We buy laboratory equipment by tender for a group of public universities. Their teaching and research labs need a bench chromatography system with a built-in fraction collector for one-step protein purification.

1. Pump buffer at 0.1 to 40 ml/min against up to 1 MPa. Wetted parts are proof tested at 1.5 MPa.
2. Choose among at least seven buffers or samples without replugging, and run gradients from two. Inject from a sample loop filled by Luer syringe, and flush to waste past the column.
3. Record pressure, conductivity and UV absorbance at 280 and 254 nm.
4. Collect at least 150 fractions unattended overnight in 12 x 100 mm tubes. Carry 4 kg of filled tubes, which lift out together by hand. The outlet must also adjust to 18 mm tubes; their rack is a later order.
5. Withstand salt buffers, dilute acids, 0.5 M sodium hydroxide, dilute bleach and 20% ethanol.
6. Fit a bench space 600 wide, 500 deep and 600 mm high, including two one-litre GL45 bottles. One person carries it: 15 kg at most, dry.
7. Run on 230 V and at most 90 W, in rooms up to 30 °C. IEC C14 inlet, 9-pin serial connector, IEC 61010-1. A spilled tube must not wet live parts.
8. People lean on the outlet: it must take 20 N downward.
9. Use open fittings: 10-32 coned for 1.6 mm capillary, 5/16-24 flat-bottomed for wider tube.
10. A technician with hex keys replaces pump seals, valve seals or the light source within 15 minutes, without opening the mains enclosure.
11. 600 systems a year for about five years, at a works cost of no more than 2,400 euros each.

The maker is an instrument firm with machining, sheet metal, printing and assembly in house, and regular suppliers for castings, mouldings, rubber, springs, circuit boards, coatings and catalogue parts.

# The design

**Where the collector goes**

The bench space decides the layout. At a 15.5 mm pitch, 150 tubes need either a tray of about 190 x 200 mm under an outlet driven on two axes, or a round rack with one driven axis. I choose the round rack for cost. The tubes stand on a spiral, and a sprung arm follows them inward while the bowl turns. With 19.5 mm between turns, 175 tubes fit between radius 135 and about 39, in a bowl 310 mm across.

Beside a 280 mm case that bowl would take 590 mm before any bottle stands there, so it goes on top. The pump and mixer face forward; valves and detectors sit on the right, next to the bottles.

The case is folded DC01 steel, 1.5 mm thick. About 0.5 m² of it weighs 6 kg. Sheet of 2 mm would add 2 kg and use up the weight margin. A moulded case would need several large tools for 600 sets a year. Of the case, only the fascia, with its sloping and bowed faces, earns a mould, in PC-ABS.

**A smooth flow at 1 MPa**

Peristaltic tubing does not last at 1 MPa, and syringes must be refilled during a run. Two plungers on one crank let the flow fall to zero twice a turn; three at 120° never fall below 87% of their peak. So I use three 6 mm zirconia plungers with 3 mm stroke: 3 x 28.3 mm² x 3 mm = 0.254 ml a turn, or 157 rpm at 40 ml/min.

A swash face on a 51105 thrust bearing pushes them, and springs return them. A plunger carries 28 N from pressure and up to 25 N from its spring. The slope of 3 in 32 turns this into 5 N sideways, which a 20 mm guide in the acetal ring takes: with the foot up to 27 mm outside it, its edge sees about 0.5 MPa at 0.025 m/s, against acetal's limit of about 0.1 MPa m/s.

Pressure asks 1 MPa x 0.254 ml / 2π = 0.04 N m, and seal friction perhaps as much again. The NEMA 23 stepper gives 0.6 N m, far more than needed. I accept its weight because its bolt square lies outside the 42 mm swash bearing, so one hole pattern serves motor, frame and ring.

The wetted bodies we make are PPSU, turned or milled. PEEK would also bear the cleaning fluids, but its bar costs several times as much. Acetal fails in bleach, so in the pump it stays behind the seals, where grooves drain any leak.

The mixer holds 2 ml and is stirred by a magnet through a closed floor, so no shaft needs a seal. At 1.5 MPa its 23 mm seal bore pushes with 623 N on 4.1 mm of M24 x 1 thread, about 4 MPa in shear.

**Two valves, one drive**

A bank of solenoid valves would need one coil per buffer. A rotary valve needs one motor, and both rotary valves share every piece except head and rotor. Eight flat-bottomed ports fit round a 42 mm head; a ninth would leave only 0.3 mm between a port thread and a screw hole.

Disc springs press a PTFE rotor on the head with 590 N. Over its 18.6 mm face that is 2.2 MPa, above the proof pressure. Friction takes 590 N x 0.1 x 6.2 mm = 0.37 N m, and the rim's O-ring about 0.15; the gearmotor gives 0.8. The shaft floats on a sliding tongue, so the springs do not load the motor.

Two solenoid valves do the fast switching: one proportions the gradient, the other sends the flow to tubes or waste.

**Light and conductivity**

Two UV LEDs would avoid mercury, but a 254 nm type costs more than a small mercury lamp with phosphor, which gives both bands. A hand-turned wheel holds the two filters. Behind it a beam splitter feeds a reference diode, so lamp drift can be divided out. Shoulders in the flow cell set the 2 mm light path. The conductivity cell has titanium electrodes. A 0.2 MPa regulator after the cells keeps bubbles out of the light.

**Turning and stopping the bowl**

The polypropylene bowl is moulded, and its three rack discs are laser-cut. It lifts off a fixed spindle. A gearmotor on a sprung lever drives its 270 mm skirt through an 18 mm rubber sleeve, 15:1. A gear ring would need cleaning and would have to mesh each time the bowl goes back.

Stopping is harder than turning. 4 kg of tubes and 1 kg of bowl, at about 100 mm radius, make 0.05 kg m². Braking from 30°/s within 1.5 mm at the outer turn would need 12 rad/s², so 0.6 N m. At the bowl the drive gives 0.35 N m steadily and 0.6 at its peak, so that stop would leave no margin. The lever spring pulls with 6.2 N, which its arms of 85 and 45 mm make 11.7 N at the sleeve; grip would then need a friction coefficient of about 0.4. Dry EPDM should give that. Wet, it may not. The controller therefore turns the bowl at 15°/s: that quarters both, to 0.15 N m and 0.1, but doubles the time of each step.

The arm's torsion spring holds the shoe on the tubes with about 0.5 N at the last tube, and the switch in the shoe needs 0.15 N. That tube needs 28.3° of the 34° of inward swing. A knob turns the shoe by 25°, which moves it about 3 mm outward for 18 mm tubes.

A hand pressing 20 N at 185 mm makes 3.7 N m. The arm's bush runs directly on the 12.95 mm stainless post, so the bracket carries only the downward force. The post sees 19 MPa at its keyway, and 303 stainless yields at about 190. It runs through the deck and is screwed to the chassis; with 243 mm between the two supports, each takes only 15 N sideways. Fixed to the deck alone, it would bend the sheet.

**Spills, power and leads**

The deck laps outside the side and rear panels. Sealer fills its corners, a foam strip closes its front, and a 3 mm kerb surrounds the two drive slots. No rear vent lies above the mains inlet or switch.

A closed 24 V supply feeds everything. Pump 1.5 A, mixer 0.16, one gearmotor 0.6, solenoids 0.2 and lamp 0.25 make 2.7 A, or 65 W. With the 5 V parts and supply losses that is about 80 W at the inlet, provided the controller runs only one gearmotor at a time. The arm's cable loops beside the post and plugs in at the rear. Green capillary carries the pressure side, and wider tube the inlets.

**Building and servicing**

Chassis and supply come first, then the side panels with valves, optics and boards already on them. The deck follows with its bowl drive, then the bulkhead with the pump, then fascia, mixer, pump head and rear panel. Post, bowl and arm go on last, and the tubing after them.

Two M4 screws free the pump head from the front. Three M3 screws free a valve head from outside. Two M3 screws open the lamp lid, and the lamp pulls out by its cap.

**Check against the brief**

1. Flow: 40 ml/min met at 157 rpm. 0.1 ml/min is 0.4 rpm, where check-valve leakage counts: to be tested. Pressure of 1 and 1.5 MPa: to be tested.
2. Liquids: met, with eight ports, a gradient valve, a loop, a Luer port and a bypass to waste.
3. Signals: all provided, but UV at only one wavelength at a time, set by hand; accuracy to be tested. Question to the buyer: is one wavelength per run enough, or is a motor on the wheel worth its cost? Conductivity has a single range. Its resolution in weak buffers stays open and has to be worked out; the detector board may need a second range.
4. Tubes: 175, met. Filled, they weigh about 2.5 kg; stopping with 4 kg, on a dry and on a wet skirt, is to be tested. The tubes lift out together with the bowl: met. That the bowl carries 4 kg without creeping isn't shown: its 3 mm floor has to be worked out at the bush. The 18 mm setting is met, for tubes up to about 125 mm long at this rack height. The buyer must name the length: the common 150 mm would need a post 25 mm longer.
5. Fluids: PPSU, PTFE and ceramic suit them. Sodium hydroxide is known to attack FKM, so the O-rings in the liquid and the seals of the solenoid valves and pressure capsule are EPDM. They are still the weak spot: soak test needed. The O-rings go in with silicone grease, as mineral grease swells EPDM. Spilled hydroxide also attacks the anodised aluminium and must be wiped off. Whether that is enough is a further question to the buyer; if not, these parts need a resistant coating.
6. Space: met. 539 mm wide with bottles, about 440 deep with cables, 532 high; the outlet capillary reaches about 557 with the arm fully raised. Mass is estimated at 13 kg, to be weighed.
7. Power: about 80 W, met on that one condition. There is no fan, so temperature is to be tested, as are spills and IEC 61010-1. Connectors: met.
8. 20 N on the outlet: the post bears it easily; the moulded arm's seat on its bush and the lock knob's grip are to be tested.
9. Fittings: met. The diverter valve has 5/16-24 ports but carries 1.6 mm capillary, so three adapters bring it to 10-32, as at the pump outlet, at the cost of some dead volume.
10. Service: access from outside is met; the 15 minutes are to be tested. Old lamps are mercury waste.
11. Cost: not costed, so 2,400 euros isn't shown; parts and assembly have to be priced at 600 sets a year before release. PPSU, the shared valve drive, the single bowl motor, the mercury lamp and the folded case keep the cost down.

design.py (build123d, millimetres) builds the pieces and their assembly, and ends with product, the parts list, where each made piece names the folder of its shop programs. Its other words: bodies: what moves as one, the first standing still; joins: how the copies of a body hold; joints: a tree, each at 0 in the pose drawn; stops: copies that meet at the end of a range; couples: gears, screws, belts and cables; followers: pushed along until they touch; springs: their two ends; cables: drawn only; order: each copy with the way it comes from, and how far; show: about six seconds of the product at work; beside: lies by the product; carries: the load of its use; yearly: how many are made in a year; spec: the ratings, loads, sizes and flows of such a product; drives: what moves each axis; tools: tool points with their payload. Part 1 of 5:

FILE: design.py
"""Bench chromatography system with a built-in fraction collector."""

from collections import namedtuple
from math import acos, asin, atan, atan2, cos, degrees, hypot, radians, sin, tan

from build123d import *


# ---------------------------------------------------------------- Conventions

UP, DOWN, RIGHT, LEFT, BACK, FORWARD = (0, 0, 1), (0, 0, -1), (1, 0, 0), (-1, 0, 0), (0, 1, 0), (0, -1, 0)
STANDING = (Align.CENTER, Align.CENTER, Align.MIN)
HANGING = (Align.CENTER, Align.CENTER, Align.MAX)
FLIP = Rot(180, 0, 0)
LEAD_IN = 0.4
PRESS = 0.08  # how much smaller a plastic seat is than the part that is pressed into it
GLUE_GAP = 0.04
CIRCLIP_SHAFT, CIRCLIP_GROOVE, CIRCLIP_T, GROOVE_W = 16, 15.2, 1, 1.3  # DIN 471; the wide groove takes up the mating piece's scatter
THROUGH = 1.5  # how far a reamed hole runs out
DRILL_POINT = 0.3  # height of the point in diameters
DRAFT = 1
RIB_DRAFT = 0.6

Thread = namedtuple("Thread", "d pitch")
M3, M4, M5, M6 = Thread(3, 0.5), Thread(4, 0.7), Thread(5, 0.8), Thread(6, 1)
M7_FINE, M8_FINE, M12_FINE, M24_FINE = Thread(7, 0.5), Thread(8, 1), Thread(12, 1), Thread(24, 1)
PRESSURE_PORT = Thread(4.83, 0.794)  # 10-32 UNF coned port for 1/16 inch capillary
INLET_PORT = Thread(7.94, 1.058)  # 5/16-24 UNF flat-bottom port
PORT_THREAD, TUBE_STOP, PORT_FLOOR = 5.4, 11, 7  # depths: of the thread, of the coned port and of the flat one
CAPILLARY_D, TUBE_POCKET, PASSAGE_D = 1.6, 1.65, 1.2  # the passage is narrower than the capillary, which stops on it
CONE_ANGLE, CONE_TOP = 40, 6.7
CONE_TIP = 2  # the cone ends at its cutter's diameter, just short of the tube's pocket
SMALL_CORD, CORD_ROOM, CORD_WIDTH = 1, 0.8, 1.4  # O-rings of 1 mm cord are squeezed a fifth, in a groove that they fill to 70%
CLEAR = {M3: 3.4, M4: 4.5, M6: 6.6}
CLINCH_HOLE = {M3: 4.2, M4: 5.4}

Drilling = namedtuple("Drilling", "at along d depth thread length flat reamed sink coned", defaults=(None, 0, False, False, 0, False))
Turned = namedtuple("Turned", "outside inside holes", defaults=((), ()))  # outlines of (diameter, z[, arc radius])
Flange = namedtuple("Flange", "side height start end holes", defaults=((),))  # holes: (along, height, d)
Sheet = namedtuple("Sheet", "box openings flanges way thickness", defaults=((), 1, 1.5))  # openings: (x, y, d) or (x, y, w, h, r)


def polar(r, angle, z=0.0):
    return (r * cos(radians(angle)), r * sin(radians(angle)), z)


def corners(x, y, w, h):
    return [(x + sx * w / 2, y + sy * h / 2) for sy in (-1, 1) for sx in (-1, 1)]


def place(origin, z=UP, x=None):
    """A frame at origin whose z points that way."""
    return Location(Plane(origin, x_dir=x or (BACK if abs(Vector(z).X) > 0.99 else Vector(RIGHT) - Vector(z) * Vector(z).X), z_dir=z))


def tap_drill(thread):
    return round((thread.d - thread.pitch) * 20) / 20


def tapped(at, along, thread, length, depth=None):
    return Drilling(at, along, tap_drill(thread), depth or length + 3 * thread.pitch, thread, length)


def port(at, along, thread=PRESSURE_PORT):
    coned = thread == PRESSURE_PORT
    return tapped(at, along, thread, PORT_THREAD, CONE_TOP if coned else PORT_FLOOR)._replace(coned=coned, flat=not coned)


def cone_depth(d):
    """How deep in a coned port the seat has this diameter."""
    return CONE_TOP + (tap_drill(PRESSURE_PORT) - d) / 2 / tan(radians(CONE_ANGLE / 2))


def passage(hole, d, length):
    """A passage that runs on from the bottom of a port, on its axis, and leaves its seat whole."""
    return Drilling(tuple(Vector(hole.at) + Vector(hole.along) * (TUBE_STOP if hole.coned else PORT_FLOOR)), hole.along, d, length)


def radial(r, angle, z):
    """Mouth and direction of a hole that runs toward the axis."""
    return polar(r, angle, z), polar(-1, angle)


def stepped(z, *steps, edge=LEAD_IN, bore=False):
    """Outline of a shaft or bore from z through steps of (diameter, up to z), with its exposed edges chamfered."""
    way, points = 1 if bore else -1, []
    for k, (d, end) in enumerate(steps):
        before = d > 0 and (k == 0 or way * (steps[k - 1][0] - d) > 2.5 * edge)
        after = d > 0 and (k == len(steps) - 1 or way * (steps[k + 1][0] - d) > 2.5 * edge)
        points += [(d + way * 2 * edge, z), (d, z + edge)] if before else [(d, z)]
        points += [(d, end - edge), (d + way * 2 * edge, end)] if after else [(d, end)]
        z = end
    return points


def bored(z, *steps, edge=LEAD_IN):
    return stepped(z, *steps, edge=edge, bore=True)


def circlip_groove(z):
    return [(CIRCLIP_GROOVE, z), (CIRCLIP_GROOVE, z + GROOVE_W)]


def half_section(shape):
    """The sketch that is revolved to give a turned shape."""
    inside = shape.inside or [(0, shape.outside[0][1]), (0, shape.outside[-1][1])]
    loop = [*shape.outside, *reversed(inside), shape.outside[0]]
    with BuildSketch(Plane.XZ) as section:
        with BuildLine():
            for a, b in zip(loop, loop[1:]):
                if len(b) == 3:
                    RadiusArc((a[0] / 2, a[1]), (b[0] / 2, b[1]), -b[2])
                elif a[:2] != b[:2]:
                    Line((a[0] / 2, a[1]), (b[0] / 2, b[1]))
        make_face()
    return section.sketch


def drill(holes):
    """Cuts drilled, reamed, countersunk and tapped holes and ports into the part that is being built."""
    seat = [(CONE_TIP, cone_depth(CONE_TIP)), (TUBE_POCKET, cone_depth(CONE_TIP)), (TUBE_POCKET, TUBE_STOP), (0, TUBE_STOP)]
    for h in holes:
        mouth = [(h.sink, 0), (h.d, (h.sink - h.d) / 2)] if h.sink else [(h.thread.d, 0), (h.thread.d, h.length), (h.d, h.length)] if h.thread else [(h.d, 0)]
        cutter = Turned([*mouth, (h.d, h.depth), *(seat if h.coned else [(0, h.depth + (0 if h.flat else DRILL_POINT * h.d))])])
        add(place(h.at, h.along) * Solid.revolve(half_section(cutter).face(), 360, Axis.Z), mode=Mode.SUBTRACT)


def turned_part(shape):
    with BuildPart() as piece:
        revolve(half_section(shape), Axis.Z)
        drill(shape.holes)
    return piece.part


def outline(points, z=0.0, radius=0.0):
    with BuildSketch(Plane.XY.offset(z)) as sketch:
        Polygon(*points, align=None)
        if radius:
            fillet(sketch.vertices(), radius)
    return sketch.sketch


def figures(openings, z=0.0):
    """A sketch of circles (x, y, d) and rectangles (x, y, width, height, corner radius)."""
    with BuildSketch(Plane.XY.offset(z)) as sketch:
        for x, y, *size in openings:
            with Locations((x, y)):
                if len(size) == 1:
                    Circle(size[0] / 2)
                elif not size[2]:
                    Rectangle(*size[:2])
                elif 2 * size[2] == min(size[:2]):
                    SlotOverall(max(size[:2]), min(size[:2]), rotation=90 * (size[1] > size[0]))
                else:
                    RectangleRounded(*size)
    return sketch.sketch


# ---------------------------------------------------------------- Main sizes

WIDTH, DEPTH = 280, 325
CASE_BOTTOM, DECK = 14, 260
SHEET, BEND_R = 1.5, 1.5
BEND = SHEET + BEND_R
FLOOR = CASE_BOTTOM + 2 * SHEET
REAR_SEAM = DEPTH - SHEET

PUMP_X, PUMP_Z = -68, 95
SENSOR_X, SENSOR_Z = 29, 96
MIXER_X, MIXER_Y = 94, -20.5
VALVE_Y, BUFFER_Z, INJECTION_Z = 86, 60, 168
SOLENOIDS_AT = [(116, 116), (240, 52)]  # gradient valve; diverter
OPTICS_Y, OPTICS_Z = 168, 78
CELL_AT, RESTRICTOR_AT = (136, 58), (284, 52)
BOWL_Y = 152
POST_X, POST_Y = 122, 275
BOTTLES_AT, FILTER_ASIDE = [(333, 197), (253, 278)], 12

# ---------------------------------------------------------------- Pump: three axial plungers, 0.254 ml a turn
# Its z points forward from the back of the bulkhead.

PLUNGER_D, PLUNGER_CIRCLE, STROKE = 6, 32, 3
PLUNGER_LENGTH, PLUNGER_FOOT, PLUNGER_CROWN = 56.5, 6, 6
PLUNGERS_AT = [polar(PLUNGER_CIRCLE / 2, a)[:2] for a in (90, 210, 330)]
SWASH_ANGLE = degrees(atan(STROKE / PLUNGER_CIRCLE))
SWASH_FACE = -20
SWASH_BEARING = (25, 42, 11)  # 51105
SWASH_SEAT = Pos(0, 0, SWASH_FACE) * Rot(SWASH_ANGLE, 0, 0) * Pos(0, 0, -SWASH_BEARING[2])
SWASH_PILOT = 3.5
PLUNGER_TIPS = [SWASH_FACE + y * tan(radians(SWASH_ANGLE)) + PLUNGER_CROWN / cos(radians(SWASH_ANGLE)) - PLUNGER_CROWN for x, y in PLUNGERS_AT]
SPRING_SEAT, RING_BACK, RING_FRONT, RING_D = 6, -4, 26, 92
PLUNGER_SPRING = dict(wire=1, outer=9.6, active_coils=7, free_length=31)
PLUNGER_SPRING_FITTED = [SPRING_SEAT - tip - PLUNGER_FOOT for tip in PLUNGER_TIPS]
NEMA23_HOLES, NEMA23_PILOT = corners(0, 0, 47.14, 47.14), 38.1
PUMP_BEARING = (12, 28, 8)  # 6001
PUMP_BEARINGS_AT = (-54, -46)
FRAME_BACK, FRAME_D, INDEX_Z = -72, 78, -63.5
RING_COUNTERBORE = 8
DRAIN_WIDTH, DRAIN_DEPTH = 2.5, 1

HEAD_W, HEAD_H, HEAD_T, HEAD_BULGE, HEAD_CORNER, HEAD_EDGE = 52, 90, 22, 70, 4, 2
HEAD_SCREWS = [(-28, 0), (28, 0)]
HEAD_DOWELS = [(-10, -27), (7, 27)]
HEAD_COUNTERBORE, PASSAGE_Z, MANIFOLD_Y, MANIFOLD_D = 5, 13, 33, 3
PLUG_LENGTH, PLUG_NECK, CHECK_D, CHECK_LENGTH, CHECK_NOSE = 6, 7, 6, 17, 0.6
PLUG_LEAD_IN, PLUG_LEAD_ANGLE = 0.8, 20  # ISO 3601-2: the mouth of each plug's gland is wider than its O-ring, which goes in with silicone grease, as mineral grease swells EPDM
PLUG_GLAND_D, PLUG_GLAND_DEPTH = PLUG_NECK + 2 * CORD_ROOM, PLUG_LEAD_IN + CORD_WIDTH
PLUG_MOUTH = Turned([(PLUG_GLAND_D + 2 * PLUG_LEAD_IN * tan(radians(PLUG_LEAD_ANGLE)), 0), (PLUG_GLAND_D, PLUG_LEAD_IN)])
CHECK_SHOULDER = PLUG_LENGTH + CHECK_LENGTH - CHECK_NOSE
CHECK_SEAT = HEAD_H / 2 - CHECK_SHOULDER - CORD_ROOM  # only the plug's flange lands hard; an O-ring under the cartridge takes up the scatter
SEAT_RING, SEAL = CHECK_D - 2 * SMALL_CORD, (PLUNGER_D, 10, 3.5)
PUMP_PORTS = {  # flat ports leave a wall of 2 behind their seats; the outlet's cone lies in an adapter
    "inlet": port((-HEAD_W / 2, -MANIFOLD_Y, PASSAGE_Z), RIGHT, INLET_PORT),
    "outlet": port((HEAD_W / 2, MANIFOLD_Y, PASSAGE_Z), LEFT, INLET_PORT),
    "purge": port((-HEAD_W / 2, MANIFOLD_Y, PASSAGE_Z), RIGHT, INLET_PORT),
}
CHECK_BORES = [((x, side * HEAD_H / 2, PASSAGE_Z), (0, -side, 0)) for side in (1, -1) for x, y in PLUNGERS_AT]
PUMP_HEAD_HOLES = [
    *(Drilling((x, y, HEAD_T), DOWN, 8, HEAD_COUNTERBORE, flat=True) for x, y in HEAD_SCREWS),
    *(Drilling((x, y, HEAD_T), DOWN, CLEAR[M4], HEAD_T) for x, y in HEAD_SCREWS),
    *(Drilling((x, y, 0), UP, SEAL[1] - PRESS, SEAL[2], flat=True, reamed=True) for x, y in PLUNGERS_AT),
    *(Drilling((x, y, 0), UP, PLUNGER_D + 0.6, PASSAGE_Z + 2, flat=True) for x, y in PLUNGERS_AT),
    *(Drilling((x, y, 0), UP, 3.1, 5) for x, y in HEAD_DOWELS),
    *(Drilling(at, along, PLUG_GLAND_D, PLUG_GLAND_DEPTH, flat=True) for at, along in CHECK_BORES),
    *(tapped(at, along, M8_FINE, PLUG_LENGTH + 1.6, PLUG_LENGTH + 3.1) for at, along in CHECK_BORES),
    *(Drilling(at, along, CHECK_D + 0.1, HEAD_H / 2 - CHECK_SEAT, flat=True) for at, along in CHECK_BORES),
    *(Drilling((x, side * CHECK_SEAT, PASSAGE_Z), (0, -side, 0), 3, CHECK_SEAT - side * y) for side in (1, -1) for x, y in PLUNGERS_AT),
    *PUMP_PORTS.values(),
    *(passage(PUMP_PORTS[name], MANIFOLD_D, length) for name, length in (("inlet", 33), ("outlet", 19), ("purge", 19))),
]
PUMP_RING = Turned(
    stepped(RING_BACK, (55.95, SHEET), (RING_D, RING_FRONT), edge=0.8),
    holes=[
        *(Drilling((x, y, RING_FRONT), DOWN, PLUNGER_D + 0.05, RING_FRONT - SPRING_SEAT + 2, reamed=True) for x, y in PLUNGERS_AT),
        *(Drilling((x, y, RING_FRONT), DOWN, 8, RING_COUNTERBORE, flat=True) for x, y in NEMA23_HOLES),
        *(Drilling((x, y, RING_FRONT), DOWN, CLEAR[M4], RING_FRONT - SHEET) for x, y in NEMA23_HOLES),
        *(tapped((x, y, RING_FRONT), DOWN, M4, 14.5) for x, y in HEAD_SCREWS),
        *(Drilling((x, y, RING_FRONT), DOWN, 3 - PRESS / 2, 6.6, reamed=True) for x, y in HEAD_DOWELS),
        *(Drilling((x, y, RING_BACK), UP, 11, SPRING_SEAT - RING_BACK, flat=True) for x, y in PLUNGERS_AT),
    ],
)
PUMP_FRAME = Turned(
    stepped(FRAME_BACK, (FRAME_D, 0), edge=0.8),
    bored(FRAME_BACK, (NEMA23_PILOT + 0.1, -58), (24, PUMP_BEARINGS_AT[0]), (PUMP_BEARING[1] - 0.01, -38), (56, 0)),
    [
        *(tapped((x, y, 0), DOWN, M4, 13.5) for x, y in NEMA23_HOLES),
        *(tapped((x, y, FRAME_BACK), UP, M4, 10) for x, y in NEMA23_HOLES),
        tapped(*radial(FRAME_D / 2, 90, INDEX_Z), M5, 22.5, 22.5),
    ],
)
SWASH_SHAFT = Turned(
    stepped(-68, (PUMP_BEARING[0] + 0.01, -38), (16, -37), (SWASH_BEARING[1], -25)),
    bored(-68, (6.4, -50), (0, -25)),
    [Drilling(*radial(PUMP_BEARING[0] / 2, 90, INDEX_Z), CLEAR[M4], 4.5)],
)
INDEX_COLLAR = Turned(  # its screw hole is the index mark
    stepped(-68, (30, -59), (16, PUMP_BEARINGS_AT[0])),
    bored(-68, (PUMP_BEARING[0] + 0.05, PUMP_BEARINGS_AT[0])),
    [tapped(*radial(15, 90, INDEX_Z), M4, 11, 11)],
)


def head_outline():
    with BuildSketch() as sketch:
        RectangleRounded(HEAD_W, HEAD_H, HEAD_CORNER)
        Circle(HEAD_BULGE / 2)
        fillet([v for v in sketch.vertices() if abs(hypot(v.X, v.Y) - HEAD_BULGE / 2) < 0.01 and abs(v.Y) > 1], 8)
    return sketch.sketch


def make_pump_head():
    lead_in = turned_part(PLUG_MOUTH)
    with BuildPart() as head:
        extrude(head_outline(), HEAD_T)
        chamfer(head.edges().group_by(Axis.Z)[-1], HEAD_EDGE)
        drill(PUMP_HEAD_HOLES)
        with Locations(*(place(at, along) for at, along in CHECK_BORES)):
            add(lead_in, mode=Mode.SUBTRACT)
    return head.part


def drain_lines():
    """Grooves that lead a leak from behind each seal down and out of the ring."""
    return [((x, y), (x, -RING_D / 2 - DRAIN_WIDTH)) for x, y in PLUNGERS_AT]


def make_pump_ring():
    with BuildPart() as ring:
        revolve(half_section(PUMP_RING), Axis.Z)
        drill(PUMP_RING.holes)
        drains = [(a[0], (a[1] + b[1]) / 2, DRAIN_WIDTH, a[1] - b[1], 0) for a, b in drain_lines()]
        extrude(figures(drains, RING_FRONT), -DRAIN_DEPTH, mode=Mode.SUBTRACT)
    return ring.part


def make_pump_frame():
    return turned_part(PUMP_FRAME)


def make_swash_shaft():
    with BuildPart() as shaft:
        revolve(half_section(SWASH_SHAFT), Axis.Z)
        split(bisect_by=Plane(SWASH_SEAT), keep=Keep.BOTTOM)
        with Locations(SWASH_SEAT):
            Cylinder(SWASH_BEARING[0] / 2, SWASH_PILOT, align=STANDING)
        chamfer(shaft.faces().sort_by(Axis.Z)[-1].edges(), LEAD_IN)
        drill(SWASH_SHAFT.holes)
    return shaft.part


def make_index_collar():
    return turned_part(INDEX_COLLAR)


def coil_spring(spring, length):
    with BuildPart() as coil:
        Cylinder(spring["outer"] / 2, length, align=STANDING)
        Cylinder(spring["outer"] / 2 - spring["wire"], length, align=STANDING, mode=Mode.SUBTRACT)
    return coil.part


def make_upper_plunger_spring():
    return coil_spring(PLUNGER_SPRING, PLUNGER_SPRING_FITTED[0])


def make_lower_plunger_spring():
    return coil_spring(PLUNGER_SPRING, PLUNGER_SPRING_FITTED[1])


# ---------------------------------------------------------------- Pressure sensor

SENSOR_D, SENSOR_PORT_Z = 36, 20
CAPSULE_D, CAPSULE_T = 19, 13
SENSOR_SCREWS = [polar(13.5, a)[:2] for a in (40, 220)]
SENSOR_PORTS = [port(*radial(SENSOR_D / 2, a, SENSOR_PORT_Z)) for a in (130, -50)]
SENSOR_BODY = Turned(
    [(SENSOR_D - 2 * LEAD_IN, 0), (SENSOR_D, LEAD_IN), (SENSOR_D, 25), (16, 32, 15), (16, 33), (10, 36, 3)],
    bored(0, (CAPSULE_D + 0.05, CAPSULE_T), (14, CAPSULE_T + 1), (0, 36)),
    [
        *SENSOR_PORTS,
        *(passage(hole, PASSAGE_D, SENSOR_D / 2 - TUBE_STOP) for hole in SENSOR_PORTS),
        Drilling((0, 0, CAPSULE_T + 1), UP, 2, SENSOR_PORT_Z - CAPSULE_T),
        *(tapped((x, y, 0), UP, M3, 8) for x, y in SENSOR_SCREWS),
    ],
)


def make_sensor_body():
    return turned_part(SENSOR_BODY)


# ---------------------------------------------------------------- Mixer: 2 ml, stirred through its floor

MIXER_D, MIXER_BOTTOM, MIXER_SHOULDER, MIXER_FLOOR, MIXER_PORT_Z = 32, 54, 94, 103, 83
MIXER_THREAD, MIXER_NECK, CHAMBER_THREAD = (96, 100.1), 22.7, 101.7
MIXER_MOTOR_D, MIXER_MOTOR_FACE, MAGNET_TOP = 20, 70, 100.5
MIXER_FLAT_Y, MIXER_FLAT_H, MIXER_PORT_X = -11, 12, 8
RISER_Y, RISER_D = 2.5, 1.8  # the risers stand 4 behind the ports' cones
MIXER_PORTS = [port((side * MIXER_PORT_X, MIXER_FLAT_Y, MIXER_PORT_Z), BACK) for side in (-1, 1)]
MIXER_SET_SCREW = tapped(*radial(MIXER_D / 2, 90, 62), M3, 7.5, 7.5)
MIXER_BODY = Turned(
    [
        *stepped(MIXER_BOTTOM, (MIXER_D, MIXER_SHOULDER), (MIXER_NECK, MIXER_THREAD[0]), (M24_FINE.d, MIXER_THREAD[1]), (MIXER_NECK, MIXER_FLOOR))[:-2],
        (MIXER_NECK, MIXER_FLOOR),  # no chamfer: the seal lies on this rim
    ],
    bored(MIXER_BOTTOM, (MIXER_MOTOR_D + 0.05, MIXER_MOTOR_FACE), (11, MAGNET_TOP + 0.8), (0, MIXER_FLOOR)),
    [
        *MIXER_PORTS,
        *(passage(hole, PASSAGE_D, RISER_Y - MIXER_FLAT_Y - TUBE_STOP) for hole in MIXER_PORTS),
        *(Drilling((hole.at[0], RISER_Y, MIXER_FLOOR), DOWN, RISER_D, MIXER_FLOOR - MIXER_PORT_Z + 0.3) for hole in MIXER_PORTS),
        MIXER_SET_SCREW,
    ],
)
BAR_BOTTOM, BAR_TOP, CHAMBER_NECK, CHAMBER_D, CHAMBER_GRIP, CHAMBER_TOP = 103, 113, 29, 32, 135, 145
CHAMBER_FLUTES, FLUTE_D, FLUTE_CIRCLE = 10, 6, 35.6
O_RING = (20, 1.5)
O_RING_SEAT = MIXER_FLOOR + 0.8 * O_RING[1]
CHAMBER_PORT = port((0, 0, CHAMBER_TOP), DOWN)
MIXER_CHAMBER = Turned(
    stepped(MIXER_SHOULDER, (CHAMBER_NECK, BAR_TOP), (CHAMBER_D, CHAMBER_GRIP), (22, 140), (13, CHAMBER_TOP), edge=0.8),
    bored(MIXER_SHOULDER, (M24_FINE.d, CHAMBER_THREAD), (23, O_RING_SEAT), (19, 107), (7, 129), (0, CHAMBER_TOP), edge=0.3),
    [CHAMBER_PORT, passage(CHAMBER_PORT, PASSAGE_D, 5.5)],
)
MAGNET, MIXER_SHAFT = (8, 3), 2.5
MAGNET_HOLDER = Turned(
    stepped(MIXER_MOTOR_FACE + 1, (7, 94), (10.2, MAGNET_TOP), edge=0.3),
    bored(MIXER_MOTOR_FACE + 1, (MIXER_SHAFT + GLUE_GAP, MIXER_MOTOR_FACE + 10), (0, MAGNET_TOP - MAGNET[1]), (MAGNET[0] + GLUE_GAP, MAGNET_TOP), edge=0.2),
)
MIXER_SLOT, MIXER_SLOT_R = (MIXER_X, 101.5, 34, 131), 1.5
MIXER_PLATE_T, MIXER_LEAD_Z, GROMMET_D = 1.5, 47, 12
BAR_BACK, BAR_WING, BAR_FRONT = -MIXER_Y - SHEET - MIXER_PLATE_T, 3, -21.5
BAR_LEFT, BAR_RIGHT, BAR_NECK, BAR_CORNER, BAR_BORE = -25, 38, 16.5, 2.2, CHAMBER_NECK + 0.2
BAR_OUTLINE = [
    (BAR_LEFT, BAR_FRONT), (BAR_RIGHT, BAR_FRONT), (BAR_RIGHT, BAR_WING), (BAR_NECK, BAR_WING),
    (BAR_NECK, BAR_BACK), (-BAR_NECK, BAR_BACK), (-BAR_NECK, BAR_WING), (BAR_LEFT, BAR_WING),
]
BAR_MIDDLE = (BAR_BOTTOM + BAR_TOP) / 2
BAR_SCREWS = (-13.2, 13.2)
THUMB_SCREW_Y, THUMB_SCREW_D = -1.2, 9
BAR_HOLES = [
    *(tapped((x, BAR_BACK, BAR_MIDDLE), FORWARD, M3, 5.8, 6.6) for x in BAR_SCREWS),
    Drilling((BAR_RIGHT, THUMB_SCREW_Y, BAR_MIDDLE), LEFT, CLEAR[M4], 13),
    tapped((BAR_RIGHT - 13, THUMB_SCREW_Y, BAR_MIDDLE), LEFT, M4, 12.5, 12.5),
]
PLATE_SCREWS = corners(0, 95, 22, 66)  # behind body and chamber
MIXER_PLATE = Sheet(  # with the bar on it, it goes in through the fascia's slot
    (0.3 - MIXER_SLOT[2] / 2, MIXER_SLOT[2] / 2 - 0.3, MIXER_SLOT[1] + 0.3 - MIXER_SLOT[3] / 2, MIXER_SLOT[1] - 0.3 + MIXER_SLOT[3] / 2),
    [*((x, BAR_MIDDLE, CLEAR[M3]) for x in BAR_SCREWS), *((x, y, CLEAR[M3]) for x, y in PLATE_SCREWS), (0, MIXER_LEAD_Z, GROMMET_D + 4.6)],
    thickness=MIXER_PLATE_T,
)


def make_mixer_body():
    with BuildPart() as body:
        revolve(half_section(MIXER_BODY), Axis.Z)
        with Locations((0, MIXER_FLAT_Y, MIXER_PORT_Z)):
            Box(MIXER_D, MIXER_D / 2, MIXER_FLAT_H, align=(Align.CENTER, Align.MAX, Align.CENTER), mode=Mode.SUBTRACT)
        drill(MIXER_BODY.holes)
    return body.part


def make_mixer_chamber():
    with BuildPart() as chamber:
        revolve(half_section(MIXER_CHAMBER), Axis.Z)
        with BuildSketch(Plane.XY.offset(BAR_TOP + 3)):
            with PolarLocations(FLUTE_CIRCLE / 2, CHAMBER_FLUTES):
                Circle(FLUTE_D / 2)
        extrude(amount=CHAMBER_GRIP - BAR_TOP, mode=Mode.SUBTRACT)
        drill(MIXER_CHAMBER.holes)
    return chamber.part


def make_magnet_holder():
    return turned_part(MAGNET_HOLDER)


def make_mixer_bar():
    with BuildPart() as bar:
        extrude(outline(BAR_OUTLINE, BAR_BOTTOM, BAR_CORNER), BAR_TOP - BAR_BOTTOM)
        with Locations((0, 0, BAR_TOP)):
            Hole(BAR_BORE / 2)
        drill(BAR_HOLES)
    return bar.part


# ---------------------------------------------------------------- Rotary valves
# Their z points out of the right panel. Both have the same drive, which hangs on the panel by two screws of its own.
# The head comes off from outside. The shaft floats on the disc springs and is turned by a tongue that slides in the code disc.
# The rotor lies wholly in the head. What it weeps gathers round its nose and drains there; an O-ring on its rim keeps it from all metal.

VALVE_D, VALVE_HEAD_T, VALVE_PORT_Z, SEAL_FACE, VALVE_PILOT = 42, 26, 14, 9.5, 24
PORT_CIRCLE = 14
BUFFER_SCREWS, INJECTION_SCREWS = ([polar(17.5, a)[:2] for a in (0, apart, -apart)] for apart in (135, 120))  # between the ports
HOUSING_SCREWS, VALVE_DOWEL = [polar(16.5, a)[:2] for a in (60, -60)], (-17, 0)
MOTOR_PLATE_SCREWS = [polar(17, a)[:2] for a in (45, 135, 225, 315)]
BUFFER_ANGLES = [112.5 + 45 * k for k in range(8)]
INJECTION_ANGLES = {"pump": -90, "column": -30, "loop out": 30, "syringe": 90, "waste": 150, "loop in": 210}
BYPASS_AT, BYPASS_D, SPUR_W = polar(4.4, INJECTION_ANGLES["pump"], VALVE_HEAD_T), 1.3, 1
BUFFER_PORTS = [port(*radial(VALVE_D / 2, a, VALVE_PORT_Z), INLET_PORT) for a in BUFFER_ANGLES]
BUFFER_OUTLET = port((0, 0, VALVE_HEAD_T), DOWN, INLET_PORT)
INJECTION_PORTS = {name: port(*radial(VALVE_D / 2, a, VALVE_PORT_Z)) for name, a in INJECTION_ANGLES.items()}
BYPASS_PORT = port(BYPASS_AT, DOWN)
ROTOR_D, ROTOR_BACK, DRIVE_PIN, DRIVE_PINS = 19, 2.5, (3, 8), [polar(6, a)[:2] for a in (20, 180)]  # the rotor goes on one way only
ROTOR_RIM, ROTOR_LAND, ROTOR_RING, ROTOR_GROOVE = VALVE_PILOT - 0.1, 1, 22, 22.3  # the ring is squeezed 15%, and drags with 0.15 N m
ROTOR_RING_Z, ROTOR_NOSE = ROTOR_BACK + ROTOR_LAND + CORD_WIDTH / 2, ROTOR_BACK + 2 * ROTOR_LAND + CORD_WIDTH
BUFFER_GROOVE, INJECTION_GROOVE, GROOVE_DEPTH = 2, 1.5, 1
VALVE_BEARING, THRUST_BEARING = (8, 16, 5), (8, 16, 5)  # 688 and SF8-16M
SHAFT_FLANGE, VALVE_WALL, VALVE_BEARING_AT, CODE_Z, VALVE_BACK, PLATE_T = -1.5, -9.5, -16.5, -28, -35, 4
TONGUE_T, TONGUE_ASIDE, TONGUE = 3, 0.8, (-22, -17.5)  # off centre, so it enters one way only
CODE_BACK, SLOT_FLOOR, CODE_FRONT, SENSOR_SPOT = -32.5, -23, -18.5, 0.7  # the tongue has 1 of end play toward the motor
GEARMOTOR_D, GEARMOTOR_LENGTH, GEARMOTOR_BOSS, GEARMOTOR_SHAFT, GEARMOTOR_FLAT = 25, 52, 7, 4, 1.5
GEARMOTOR_HOLES, MOTOR_SPIGOT, VALVE_DRAIN = [(-8.5, 0), (8.5, 0)], 26, 3.5
COUNTERSINK_M3 = 6.72  # ISO 10642


def valve_head(angles, ports, groove, face_port, face_passage, screws):
    """Each radial port turns down to the seal face on the port circle; the port in the end face runs straight through. A leak drains downward."""
    depth = TUBE_STOP if face_port.coned else PORT_FLOOR
    return Turned(
        stepped(0, (VALVE_D, VALVE_HEAD_T), edge=0.6),
        bored(0, (VALVE_PILOT, SEAL_FACE), (0, VALVE_HEAD_T), edge=0.6),
        [
            *ports,
            face_port,
            *(Drilling((x, y, 0), UP, 6.2, 2, flat=True) for x, y in HOUSING_SCREWS),
            Drilling((*VALVE_DOWEL, 0), UP, 3.05, 4.2),
            *(Drilling((x, y, VALVE_HEAD_T), DOWN, CLEAR[M3], VALVE_HEAD_T) for x, y in screws),
            *(Drilling(polar(PORT_CIRCLE / 2, a), UP, groove - 0.1, VALVE_PORT_Z + 0.3) for a in angles),
            *(passage(hole, groove - 0.3, (VALVE_D - PORT_CIRCLE) / 2 - depth) for hole in ports),
            passage(face_port, face_passage, VALVE_HEAD_T - depth - SEAL_FACE + 0.5),
            Drilling(*radial(VALVE_D / 2, -90, SEAL_FACE - VALVE_DRAIN / 2 - 0.1), VALVE_DRAIN, (VALVE_D - VALVE_PILOT) / 2 + 0.3),
        ],
    )


BUFFER_HEAD = valve_head(BUFFER_ANGLES, BUFFER_PORTS, BUFFER_GROOVE, BUFFER_OUTLET, BUFFER_GROOVE, BUFFER_SCREWS)
INJECTION_HEAD = valve_head(INJECTION_ANGLES.values(), INJECTION_PORTS.values(), INJECTION_GROOVE, BYPASS_PORT, BYPASS_D, INJECTION_SCREWS)
ROTOR = Turned(
    stepped(ROTOR_BACK, (ROTOR_RIM, ROTOR_BACK + ROTOR_LAND), (ROTOR_GROOVE, ROTOR_NOSE - ROTOR_LAND), (ROTOR_RIM, ROTOR_NOSE), (ROTOR_D, SEAL_FACE), edge=0.2),
    holes=[Drilling((x, y, ROTOR_BACK), UP, DRIVE_PIN[0] + 0.05, SHAFT_FLANGE + DRIVE_PIN[1] - ROTOR_BACK + 0.3, flat=True) for x, y in DRIVE_PINS],
)
BUFFER_CHANNEL = ((0, 0), polar(PORT_CIRCLE / 2, BUFFER_ANGLES[0])[:2])
INJECTION_ARCS = [INJECTION_ANGLES[name] for name in ("pump", "loop out", "waste")]  # each spans one pitch of the ports
INJECTION_PITCH = 60
INJECT, WASTE = INJECTION_PITCH, -INJECTION_PITCH / 2  # the rotor's turn from load
BYPASS_SPUR = [polar(r, INJECTION_ARCS[0] - WASTE)[:2] for r in (hypot(*BYPASS_AT[:2]), PORT_CIRCLE / 2)]
VALVE_SHAFT = Turned(
    stepped(TONGUE[0], (VALVE_BEARING[0] - 0.02, SHAFT_FLANGE), (ROTOR_D, ROTOR_BACK), edge=0.3),
    holes=[Drilling((x, y, ROTOR_BACK), DOWN, DRIVE_PIN[0], ROTOR_BACK - SHAFT_FLANGE + THROUGH, reamed=True) for x, y in DRIVE_PINS],
)
TONGUE_FLANKS = [TONGUE_ASIDE + side * TONGUE_T / 2 for side in (-1, 1)]
SLOT_FLANKS = [TONGUE_ASIDE + side * (TONGUE_T + 0.05) / 2 for side in (-1, 1)]
VALVE_HOUSING = Turned(  # tapped for either head
    stepped(VALVE_BACK, (VALVE_D, -SHEET), (VALVE_PILOT - 0.05, ROTOR_BACK - 0.5), edge=0.3),
    bored(VALVE_BACK, (MOTOR_SPIGOT, VALVE_BEARING_AT), (VALVE_BEARING[1] - 0.01, VALVE_BEARING_AT + VALVE_BEARING[2]), (13, VALVE_WALL), (ROTOR_D + 0.1, ROTOR_BACK - 0.5)),
    [
        Drilling(*radial(VALVE_D / 2, 90, CODE_Z), 10, SENSOR_SPOT, flat=True),
        tapped(*radial(VALVE_D / 2, 90, CODE_Z), M5, 11, 11),
        *(tapped((x, y, -SHEET), DOWN, M3, 8) for x, y in [*BUFFER_SCREWS, *INJECTION_SCREWS[1:], *HOUSING_SCREWS]),
        Drilling((*VALVE_DOWEL, -SHEET), DOWN, 3, 5.6, reamed=True),
        *(tapped((x, y, VALVE_BACK), UP, M3, 7) for x, y in MOTOR_PLATE_SCREWS),
    ],
)
CODE_D, CODE_MARKS = 21, [*range(45, 360, 45), INJECT, WASTE]
CODE_DISC = Turned(  # it is clamped on the motor's shaft; a mark for each position of either valve, the screw hole is home
    stepped(CODE_BACK, (CODE_D, CODE_FRONT)),
    bored(CODE_BACK, (GEARMOTOR_SHAFT + 0.03, CODE_FRONT)),
    [tapped(*radial(CODE_D / 2, 90, CODE_Z), M3, 10, 10), *(Drilling(*radial(CODE_D / 2, 90 - turn, CODE_Z), 1.5, 1.2) for turn in CODE_MARKS)],
)
MOTOR_FACE = VALVE_BACK - PLATE_T
MOTOR_PLATE = Turned(
    stepped(MOTOR_FACE, (VALVE_D, VALVE_BACK), (MOTOR_SPIGOT - 0.05, VALVE_BACK + 1), edge=0.3),
    bored(MOTOR_FACE, (GEARMOTOR_BOSS + 0.05, VALVE_BACK + 1), edge=0.2),
    [
        *(Drilling((x, y, VALVE_BACK), DOWN, CLEAR[M3], PLATE_T) for x, y in MOTOR_PLATE_SCREWS),
        *(Drilling((x, y, VALVE_BACK + 1), DOWN, CLEAR[M3], PLATE_T + 1, sink=COUNTERSINK_M3) for x, y in GEARMOTOR_HOLES),
    ],
)


def make_buffer_head():
    return turned_part(BUFFER_HEAD)


def make_injection_head():
    return turned_part(INJECTION_HEAD)


def make_buffer_rotor():
    with BuildPart() as rotor:
        revolve(half_section(ROTOR), Axis.Z)
        with BuildSketch(Plane.XY.offset(SEAL_FACE)):
            SlotCenterPoint((Vector(BUFFER_CHANNEL[0]) + Vector(BUFFER_CHANNEL[1])) / 2, BUFFER_CHANNEL[1], BUFFER_GROOVE)
        extrude(amount=-GROOVE_DEPTH, mode=Mode.SUBTRACT)
        drill(ROTOR.holes)
    return rotor.part


def make_injection_rotor():
    with BuildPart() as rotor:
        revolve(half_section(ROTOR), Axis.Z)
        with BuildSketch(Plane.XY.offset(SEAL_FACE)):
            for start in INJECTION_ARCS:
                SlotArc(Edge.make_circle(PORT_CIRCLE / 2, start_angle=start, end_angle=start + INJECTION_PITCH), INJECTION_GROOVE)
            SlotCenterPoint((Vector(BYPASS_SPUR[0]) + Vector(BYPASS_SPUR[1])) / 2, BYPASS_SPUR[0], SPUR_W)
        extrude(amount=-GROOVE_DEPTH, mode=Mode.SUBTRACT)
        drill(ROTOR.holes)
    return rotor.part


def make_valve_shaft():
    with BuildPart() as shaft:
        revolve(half_section(VALVE_SHAFT), Axis.Z)
        cheeks = [(x + side * ROTOR_D / 4, 0, ROTOR_D / 2, ROTOR_D, 0) for x, side in zip(TONGUE_FLANKS, (-1, 1))]
        extrude(figures(cheeks, TONGUE[0]), TONGUE[1] - TONGUE[0], mode=Mode.SUBTRACT)
        drill(VALVE_SHAFT.holes)
    return shaft.part


def make_valve_housing():
    return turned_part(VALVE_HOUSING)


def make_code_disc():
    with BuildPart() as disc:
        revolve(half_section(CODE_DISC), Axis.Z)
        extrude(figures([(TONGUE_ASIDE, 0, SLOT_FLANKS[1] - SLOT_FLANKS[0], CODE_D + 2, 0)], SLOT_FLOOR), CODE_FRONT - SLOT_FLOOR, mode=Mode.SUBTRACT)
        drill(CODE_DISC.holes)
    return disc.part


def make_motor_plate():
    return turned_part(MOTOR_PLATE)


SOLENOID_SIDE, SOLENOID_T, COIL_D, COIL_LENGTH = 28, 18, 18, 28
SOLENOID_SCREWS = [(-10, -10), (10, 10)]
SOLENOID_PORTS = {  # normally closed on top, common at the side, normally open in the face
    "closed": port((0, SOLENOID_SIDE / 2, SOLENOID_T / 2), FORWARD, INLET_PORT),
    "common": port((-SOLENOID_SIDE / 2, 0, SOLENOID_T / 2), RIGHT, INLET_PORT),
    "open": port((0, 0, SOLENOID_T), DOWN, INLET_PORT),
}

# ---------------------------------------------------------------- Optical unit and cells
# The lamp plugs into a holder at the foot of its bore: with the lid off, two fingers pull it out by its cap.

OPTICS_W, OPTICS_CORNER = 36, 2
LAMP_BLOCK, LAMP_BOTTOM, LAMP_TOP, LAMP_X = 48, -54, 26, 24
DETECTOR_END, DETECTOR_H, FLOW_CELL_X = 96, 32, 74
LAMP_D, LAMP_TUBE, LAMP_CAP, LAMP_LENGTH, LAMP_GRIP = 14, 6.5, 14, 62, 10
LAMP_PINS, LAMP_PIN, LAMPHOLDER_H = [(0, -3.5), (0, 3.5)], (1.5, 6), 12
LAMP_FOOT = LAMP_TOP - 0.3 - LAMP_LENGTH
LAMP_FLOOR = LAMP_FOOT - LAMPHOLDER_H
FINGER_ROOM = (LAMP_X, 0, 39, 15, 7.5)  # under the lid, on both sides of the lamp's cap
FILTER, BEAM_D = (10, 3), 5
PHOTODIODE, DIODE_FLANGE, DIODE_TAB, DIODE_PIN = (8.5, 6), (9.4, 0.5), (5.8, 0.8), 3  # TO-5 at its largest: can, flange, reach and width of the tab
LAMP_MOUNTS = [(-11, -44), (11, -44), (0, 6)]
LAMP_LEAD_Z, LAMP_GROMMET = -43, 6  # the holder's lead runs straight into the case
DETECTOR_SCREWS, DETECTOR_COUNTERBORE = [(-12.5, 9), (12.5, 9)], 30
LID_SCREWS = [(LAMP_X - 14, -11), (LAMP_X + 14, 11)]
LAMP_FRONT_HOLES = [tapped((19, -OPTICS_W / 2, z), BACK, M3, 7) for z in (-6, -29)]  # their two screws take a holder for accessories
WHEEL_D, WHEEL_T, WHEEL_PLAY, WHEEL_PIVOT, WHEEL_TURN, FILTER_R, FILTER_SEAT = 28, 5, 0.15, 3, 120, 7.5, 3.3
WHEEL_STOP, WHEEL_STOP_R, WHEEL_GROOVE, WHEEL_WASHER = 2, 9, 2.5, (7, 0.5)
WHEEL_SPRING, WHEEL_SPRING_SEAT = dict(wire=0.7, outer=6.8, active_coils=3, free_length=8.2), 6  # 8 N press the wheel on its floor, so 2 N at the rim turn it
WHEEL_SPRING_FITTED = WHEEL_SPRING_SEAT + WHEEL_PLAY - WHEEL_WASHER[1]
WHEEL_PIN, WHEEL_PIN_SEAT = 16, 11
WHEEL_FLOOR = LAMP_BLOCK + WHEEL_PLAY + WHEEL_T
WHEEL_ROOM = (0, -FILTER_R, WHEEL_D + 0.6)
FILTERS_AT = [polar(FILTER_R, 90 - turn)[:2] for turn in (0, WHEEL_TURN)]
WHEEL_SLACK = degrees((WHEEL_GROOVE - WHEEL_STOP - 0.1) / 2 / WHEEL_STOP_R)
WHEEL_ARC = (270 - WHEEL_TURN + WHEEL_SLACK, 270 - WHEEL_SLACK)
FILTER_WHEEL = Turned(  # its rim is knurled
    stepped(0, (WHEEL_D, WHEEL_T)),
    bored(0, (WHEEL_PIVOT + 0.05, WHEEL_T), edge=0.2),
    [Drilling((x, y, 0), UP, d, depth, flat=True) for d, depth in ((FILTER[0] + 0.05, FILTER_SEAT), (FILTER[0] - 2, WHEEL_T + 0.5)) for x, y in FILTERS_AT],
)
SPLITTER, SPLITTER_X, REFERENCE_Y, DIODE_PLUG = 10, 59, 7, 5
SPLITTER_SEAT, SPLITTER_ROOM = SPLITTER_X + SPLITTER / 2, (0, 0, SPLITTER + 0.2, SPLITTER + 0.2, 2.1)
FLOW_CELL_D, CELL_HEAD_D, CELL_TOP, CELL_BOTTOM, CELL_PIN = 16, 24, 20, -23, (0, 10)
LIGHT_PATH, LIGHT_BORE, CELL_PASSAGE, WINDOW = 2, 2.5, 1, (4, 2)
WINDOW_BACK = LIGHT_PATH / 2 + WINDOW[1]
GLAND_D, GLAND_FLOOR, GLAND_MOUTH = WINDOW[0] + 2 * CORD_ROOM, WINDOW_BACK - CORD_WIDTH, WINDOW_BACK + 0.6  # from the cell's axis
RING_THREAD, RING_SLOT, RING_BORE = (5.1, 7.2), (1, 0.6), 3
DIODE_X = FLOW_CELL_X + FLOW_CELL_D / 2 + 0.1
DIODE_SEAT, DIODE_BORE = DIODE_X + PHOTODIODE[1], DIODE_FLANGE[0] + 0.1
PIN_ROOM_X = DIODE_SEAT + DIODE_PIN
REFERENCE_SEAT = REFERENCE_Y + PHOTODIODE[1] - DIODE_FLANGE[1]
REFERENCE_ROOM, REFERENCE_ASIDE = 11, 0.7  # off centre, so that it takes flange and tab
APERTURE = Turned(  # keeps the beam off the walls of the cell
    stepped(SPLITTER_SEAT, (DIODE_BORE - 0.1, 2 * FLOW_CELL_X - DIODE_X), edge=0.2),
    bored(SPLITTER_SEAT, (2, 2 * FLOW_CELL_X - DIODE_X), edge=0.2),
)
LAMP_HOUSING_HOLES = [
    Drilling((LAMP_X, 0, LAMP_TOP), DOWN, LAMP_D + 0.2, LAMP_TOP - LAMP_FLOOR, flat=True),
    Drilling((LAMP_X, 0, LAMP_BOTTOM), UP, CLEAR[M3], LAMP_FLOOR - LAMP_BOTTOM),
    *(tapped((x, y, LAMP_TOP), DOWN, M3, 6) for x, y in LID_SCREWS),
    Drilling((0, 0, LAMP_LEAD_Z), RIGHT, LAMP_GROMMET + 3, 2, flat=True),
    Drilling((0, 0, LAMP_LEAD_Z), RIGHT, LAMP_GROMMET, LAMP_X - LAMP_D / 2 + 1),
    Drilling((LAMP_BLOCK, 0, 0), LEFT, BEAM_D, LAMP_BLOCK - LAMP_X),
    Drilling((LAMP_BLOCK, 0, -FILTER_R), LEFT, WHEEL_WASHER[0] + 0.4, WHEEL_SPRING_SEAT, flat=True),
    Drilling((LAMP_BLOCK, 0, -FILTER_R), LEFT, WHEEL_PIVOT, WHEEL_PIN_SEAT + 0.6, reamed=True),
    Drilling((LAMP_BLOCK, 0, -FILTER_R - WHEEL_STOP_R), LEFT, WHEEL_STOP, 4.6, reamed=True),
    *(Drilling((0, y, z), RIGHT, 6, DETECTOR_COUNTERBORE, flat=True) for y, z in DETECTOR_SCREWS),
    *(Drilling((LAMP_BLOCK, y, z), LEFT, CLEAR[M3], LAMP_BLOCK - DETECTOR_COUNTERBORE) for y, z in DETECTOR_SCREWS),
    *(tapped((0, y, z), RIGHT, M4, 9.8) for y, z in LAMP_MOUNTS),
    *LAMP_FRONT_HOLES,
]
SPLITTER_CORNERS = corners(0, 0, SPLITTER - 1, SPLITTER - 1)
SPLITTER_RELIEFS = [
    *(Drilling((LAMP_BLOCK, y, z), RIGHT, 3.2, SPLITTER_SEAT - LAMP_BLOCK, flat=True) for y, z in SPLITTER_CORNERS[1:]),
    Drilling((LAMP_BLOCK, *SPLITTER_CORNERS[0]), RIGHT, 4, DIODE_SEAT - LAMP_BLOCK, flat=True),
]
DETECTOR_HOLES = [
    Drilling((FLOW_CELL_X, 0, DETECTOR_H / 2), DOWN, FLOW_CELL_D + 0.05, DETECTOR_H + THROUGH, reamed=True),
    Drilling((FLOW_CELL_X + CELL_PIN[0], CELL_PIN[1], DETECTOR_H / 2), DOWN, 2, 4.6, reamed=True),
    *SPLITTER_RELIEFS,
    Drilling((LAMP_BLOCK, 0, 0), RIGHT, DIODE_BORE, DIODE_SEAT - LAMP_BLOCK, flat=True),
    Drilling((LAMP_BLOCK, 0, 0), RIGHT, 7.5, PIN_ROOM_X + DIODE_PIN - LAMP_BLOCK, flat=True),
    *(tapped((LAMP_BLOCK, y, z), RIGHT, M3, 8) for y, z in DETECTOR_SCREWS),
    Drilling((SPLITTER_X + REFERENCE_ASIDE, OPTICS_W / 2, 0), FORWARD, REFERENCE_ROOM, OPTICS_W / 2 - REFERENCE_SEAT, flat=True),
    Drilling((SPLITTER_X, OPTICS_W / 2, 0), FORWARD, PHOTODIODE[0] + 0.1, OPTICS_W / 2 - REFERENCE_Y, flat=True),
    Drilling((SPLITTER_X, OPTICS_W / 2, 0), FORWARD, BEAM_D, OPTICS_W / 2 - 4),
    Drilling((PIN_ROOM_X, OPTICS_W / 2, 0), FORWARD, 3, OPTICS_W / 2 - 2),
    Drilling((FLOW_CELL_X, OPTICS_W / 2, 2.5 - DETECTOR_H / 2), FORWARD, 2, OPTICS_W / 2 - 6),  # drain
]
LAMP_LID = Sheet((0.3, LAMP_BLOCK - 2, 2 - OPTICS_W / 2, OPTICS_W / 2 - 2), [(x, y, CLEAR[M3]) for x, y in LID_SCREWS])
FLOW_CELL_PORTS = [port((0, 0, CELL_TOP), DOWN), port((0, 0, CELL_BOTTOM), UP)]
FLOW_CELL_THREAD = (CELL_BOTTOM, -14.5)
WINDOW_MOUTHS = [radial(FLOW_CELL_D / 2, a, 0) for a in (0, 180)]

# Screwed rings hold the windows on two shoulders, which set the light path. An O-ring seals round each in a smooth gland,
# which the ring's nose closes. The thread lies further out and is wider than the O-ring; its drill's cone is the gland's lead-in.
FLOW_CELL = Turned(
    stepped(CELL_BOTTOM, (M12_FINE.d, FLOW_CELL_THREAD[1]), (10.6, FLOW_CELL_THREAD[1] + 2), (FLOW_CELL_D, DETECTOR_H / 2), (CELL_HEAD_D, CELL_TOP), edge=0.5),
    holes=[
        *FLOW_CELL_PORTS,
        *(tapped(at, along, M7_FINE, FLOW_CELL_D / 2 - GLAND_MOUTH - 1.5 * M7_FINE.pitch, FLOW_CELL_D / 2 - GLAND_MOUTH) for at, along in WINDOW_MOUTHS),
        *(Drilling(at, along, GLAND_D, FLOW_CELL_D / 2 - GLAND_FLOOR, flat=True) for at, along in WINDOW_MOUTHS),
        *(Drilling(at, along, WINDOW[0] + 0.05, (FLOW_CELL_D - LIGHT_PATH) / 2, flat=True) for at, along in WINDOW_MOUTHS),
        Drilling(*WINDOW_MOUTHS[0], LIGHT_BORE, (FLOW_CELL_D + LIGHT_PATH) / 2 + 0.5),
        *(passage(hole, CELL_PASSAGE, abs(hole.at[2]) - TUBE_STOP - 1) for hole in FLOW_CELL_PORTS),
        Drilling((*CELL_PIN, CELL_TOP), DOWN, 2.1, CELL_TOP - DETECTOR_H / 2),
    ],
)
WINDOW_RING = Turned(
    stepped(WINDOW_BACK, (GLAND_D - 0.1, RING_THREAD[0]), (M7_FINE.d, RING_THREAD[1]), edge=0.15),
    bored(WINDOW_BACK, (RING_BORE, RING_THREAD[1]), edge=0),
)
LOCK_NUT_T = 6
LOCK_NUT = Turned(stepped(0, (27, LOCK_NUT_T), edge=0.6), bored(0, (M12_FINE.d, LOCK_NUT_T), edge=0.2))
CELL_SIZE, CELL_PASSAGE_Z = (16, 44, 20), 14
CELL_SCREWS, ELECTRODES_AT, PROBE_D, PROBE_TAIL = (-15, 15), (-6.5, 6.5), 3, 2
CONDUCTIVITY_PORTS = [port((0, side * CELL_SIZE[1] / 2, CELL_PASSAGE_Z), (0, -side, 0)) for side in (-1, 1)]
CONDUCTIVITY_HOLES = [
    *CONDUCTIVITY_PORTS,
    *(Drilling((0, y, 0), UP, PROBE_D + 2 * CORD_ROOM, CORD_WIDTH, flat=True) for y in (*ELECTRODES_AT, 0)),
    *(Drilling((0, y, 0), UP, PROBE_D + 0.05, CELL_PASSAGE_Z + PASSAGE_D / 2 + 0.2, flat=True) for y in (*ELECTRODES_AT, 0)),
    *(passage(hole, PASSAGE_D, CELL_SIZE[1] / 2 - TUBE_STOP) for hole in CONDUCTIVITY_PORTS),
    *(tapped((0, y, 0), UP, M3, 7.4) for y in CELL_SCREWS),
]
ELECTRODE = Turned(stepped(-5, (PROBE_TAIL, 0), (PROBE_D, CELL_PASSAGE_Z - 0.8), edge=0.2))
CELL_PLATE = Sheet(  # the shoulders of electrodes and probe bear on it, and their O-rings
    (-CELL_SIZE[0] / 2, CELL_SIZE[0] / 2, -CELL_SIZE[1] / 2, CELL_SIZE[1] / 2),
    [*((0, y, PROBE_TAIL + 0.2) for y in (*ELECTRODES_AT, 0)), *((0, y, CLEAR[M3]) for y in CELL_SCREWS)],
    thickness=0.5,
)
RESTRICTOR_D, RESTRICTOR_T = 28, 22
RESTRICTOR_PORTS = [port(*radial(RESTRICTOR_D / 2, a, 14)) for a in (90, 0)]


def lamp_outline():
    with BuildSketch(Plane.YZ) as sketch:
        with Locations((0, (LAMP_TOP + LAMP_BOTTOM) / 2)):
            RectangleRounded(OPTICS_W, LAMP_TOP - LAMP_BOTTOM, OPTICS_CORNER)
    return sketch.sketch


def detector_outline():
    with BuildSketch(Plane.YZ.offset(LAMP_BLOCK)) as sketch:
        RectangleRounded(OPTICS_W, DETECTOR_H, OPTICS_CORNER / 2)
    return sketch.sketch


def detector_pocket(figure):
    with BuildSketch(Plane.YZ.offset(LAMP_BLOCK)) as sketch:
        add(figures([figure]))
    return sketch.sketch


def make_lamp_housing():
    with BuildPart() as housing:
        extrude(lamp_outline(), LAMP_BLOCK)
        extrude(figures([FINGER_ROOM], LAMP_TOP), -LAMP_GRIP, mode=Mode.SUBTRACT)
        drill(LAMP_HOUSING_HOLES)
    return housing.part


def make_detector_housing():
    with BuildPart() as housing:
        extrude(detector_outline(), DETECTOR_END - LAMP_BLOCK)
        extrude(detector_pocket(WHEEL_ROOM), WHEEL_FLOOR - LAMP_BLOCK, mode=Mode.SUBTRACT)
        extrude(detector_pocket(SPLITTER_ROOM), SPLITTER_SEAT - LAMP_BLOCK, mode=Mode.SUBTRACT)
        drill(DETECTOR_HOLES)
    return housing.part


def make_filter_wheel():
    with BuildPart() as wheel:
        revolve(half_section(FILTER_WHEEL), Axis.Z)
        with BuildSketch():
            SlotArc(Edge.make_circle(WHEEL_STOP_R, start_angle=WHEEL_ARC[0], end_angle=WHEEL_ARC[1]), WHEEL_GROOVE)
        extrude(amount=WHEEL_T / 2, mode=Mode.SUBTRACT)
        drill(FILTER_WHEEL.holes)
    return wheel.part


def make_wheel_spring():
    return coil_spring(WHEEL_SPRING, WHEEL_SPRING_FITTED)


def make_aperture():
    return turned_part(APERTURE)


def make_flow_cell():
    return turned_part(FLOW_CELL)


def make_window_ring():
    with BuildPart() as ring:
        revolve(half_section(WINDOW_RING), Axis.Z)
        extrude(figures([(0, 0, M7_FINE.d + 1, RING_SLOT[0], 0)], RING_THREAD[1]), -RING_SLOT[1], mode=Mode.SUBTRACT)
    return ring.part


def make_lock_nut():
    return turned_part(LOCK_NUT)


def make_conductivity_cell():
    with BuildPart() as cell:
        Box(*CELL_SIZE, align=STANDING)
        drill(CONDUCTIVITY_HOLES)
    return cell.part


def make_electrode():
    return turned_part(ELECTRODE)


# ---------------------------------------------------------------- Bowl and rack

BOWL_WALL = 3
SKIRT_D, SKIRT_BOTTOM, BOWL_BOTTOM, BOWL_CREASE, BOWL_BAND, BOWL_RIM, BOWL_D = 270, 262, 271, 295, 348, 355, 310
BOWL_FLOOR = BOWL_BOTTOM + BOWL_WALL
SUPPORT_Z, HOLDER_Z, GUIDE_Z, DISC_T = 285, 315, 346, 3
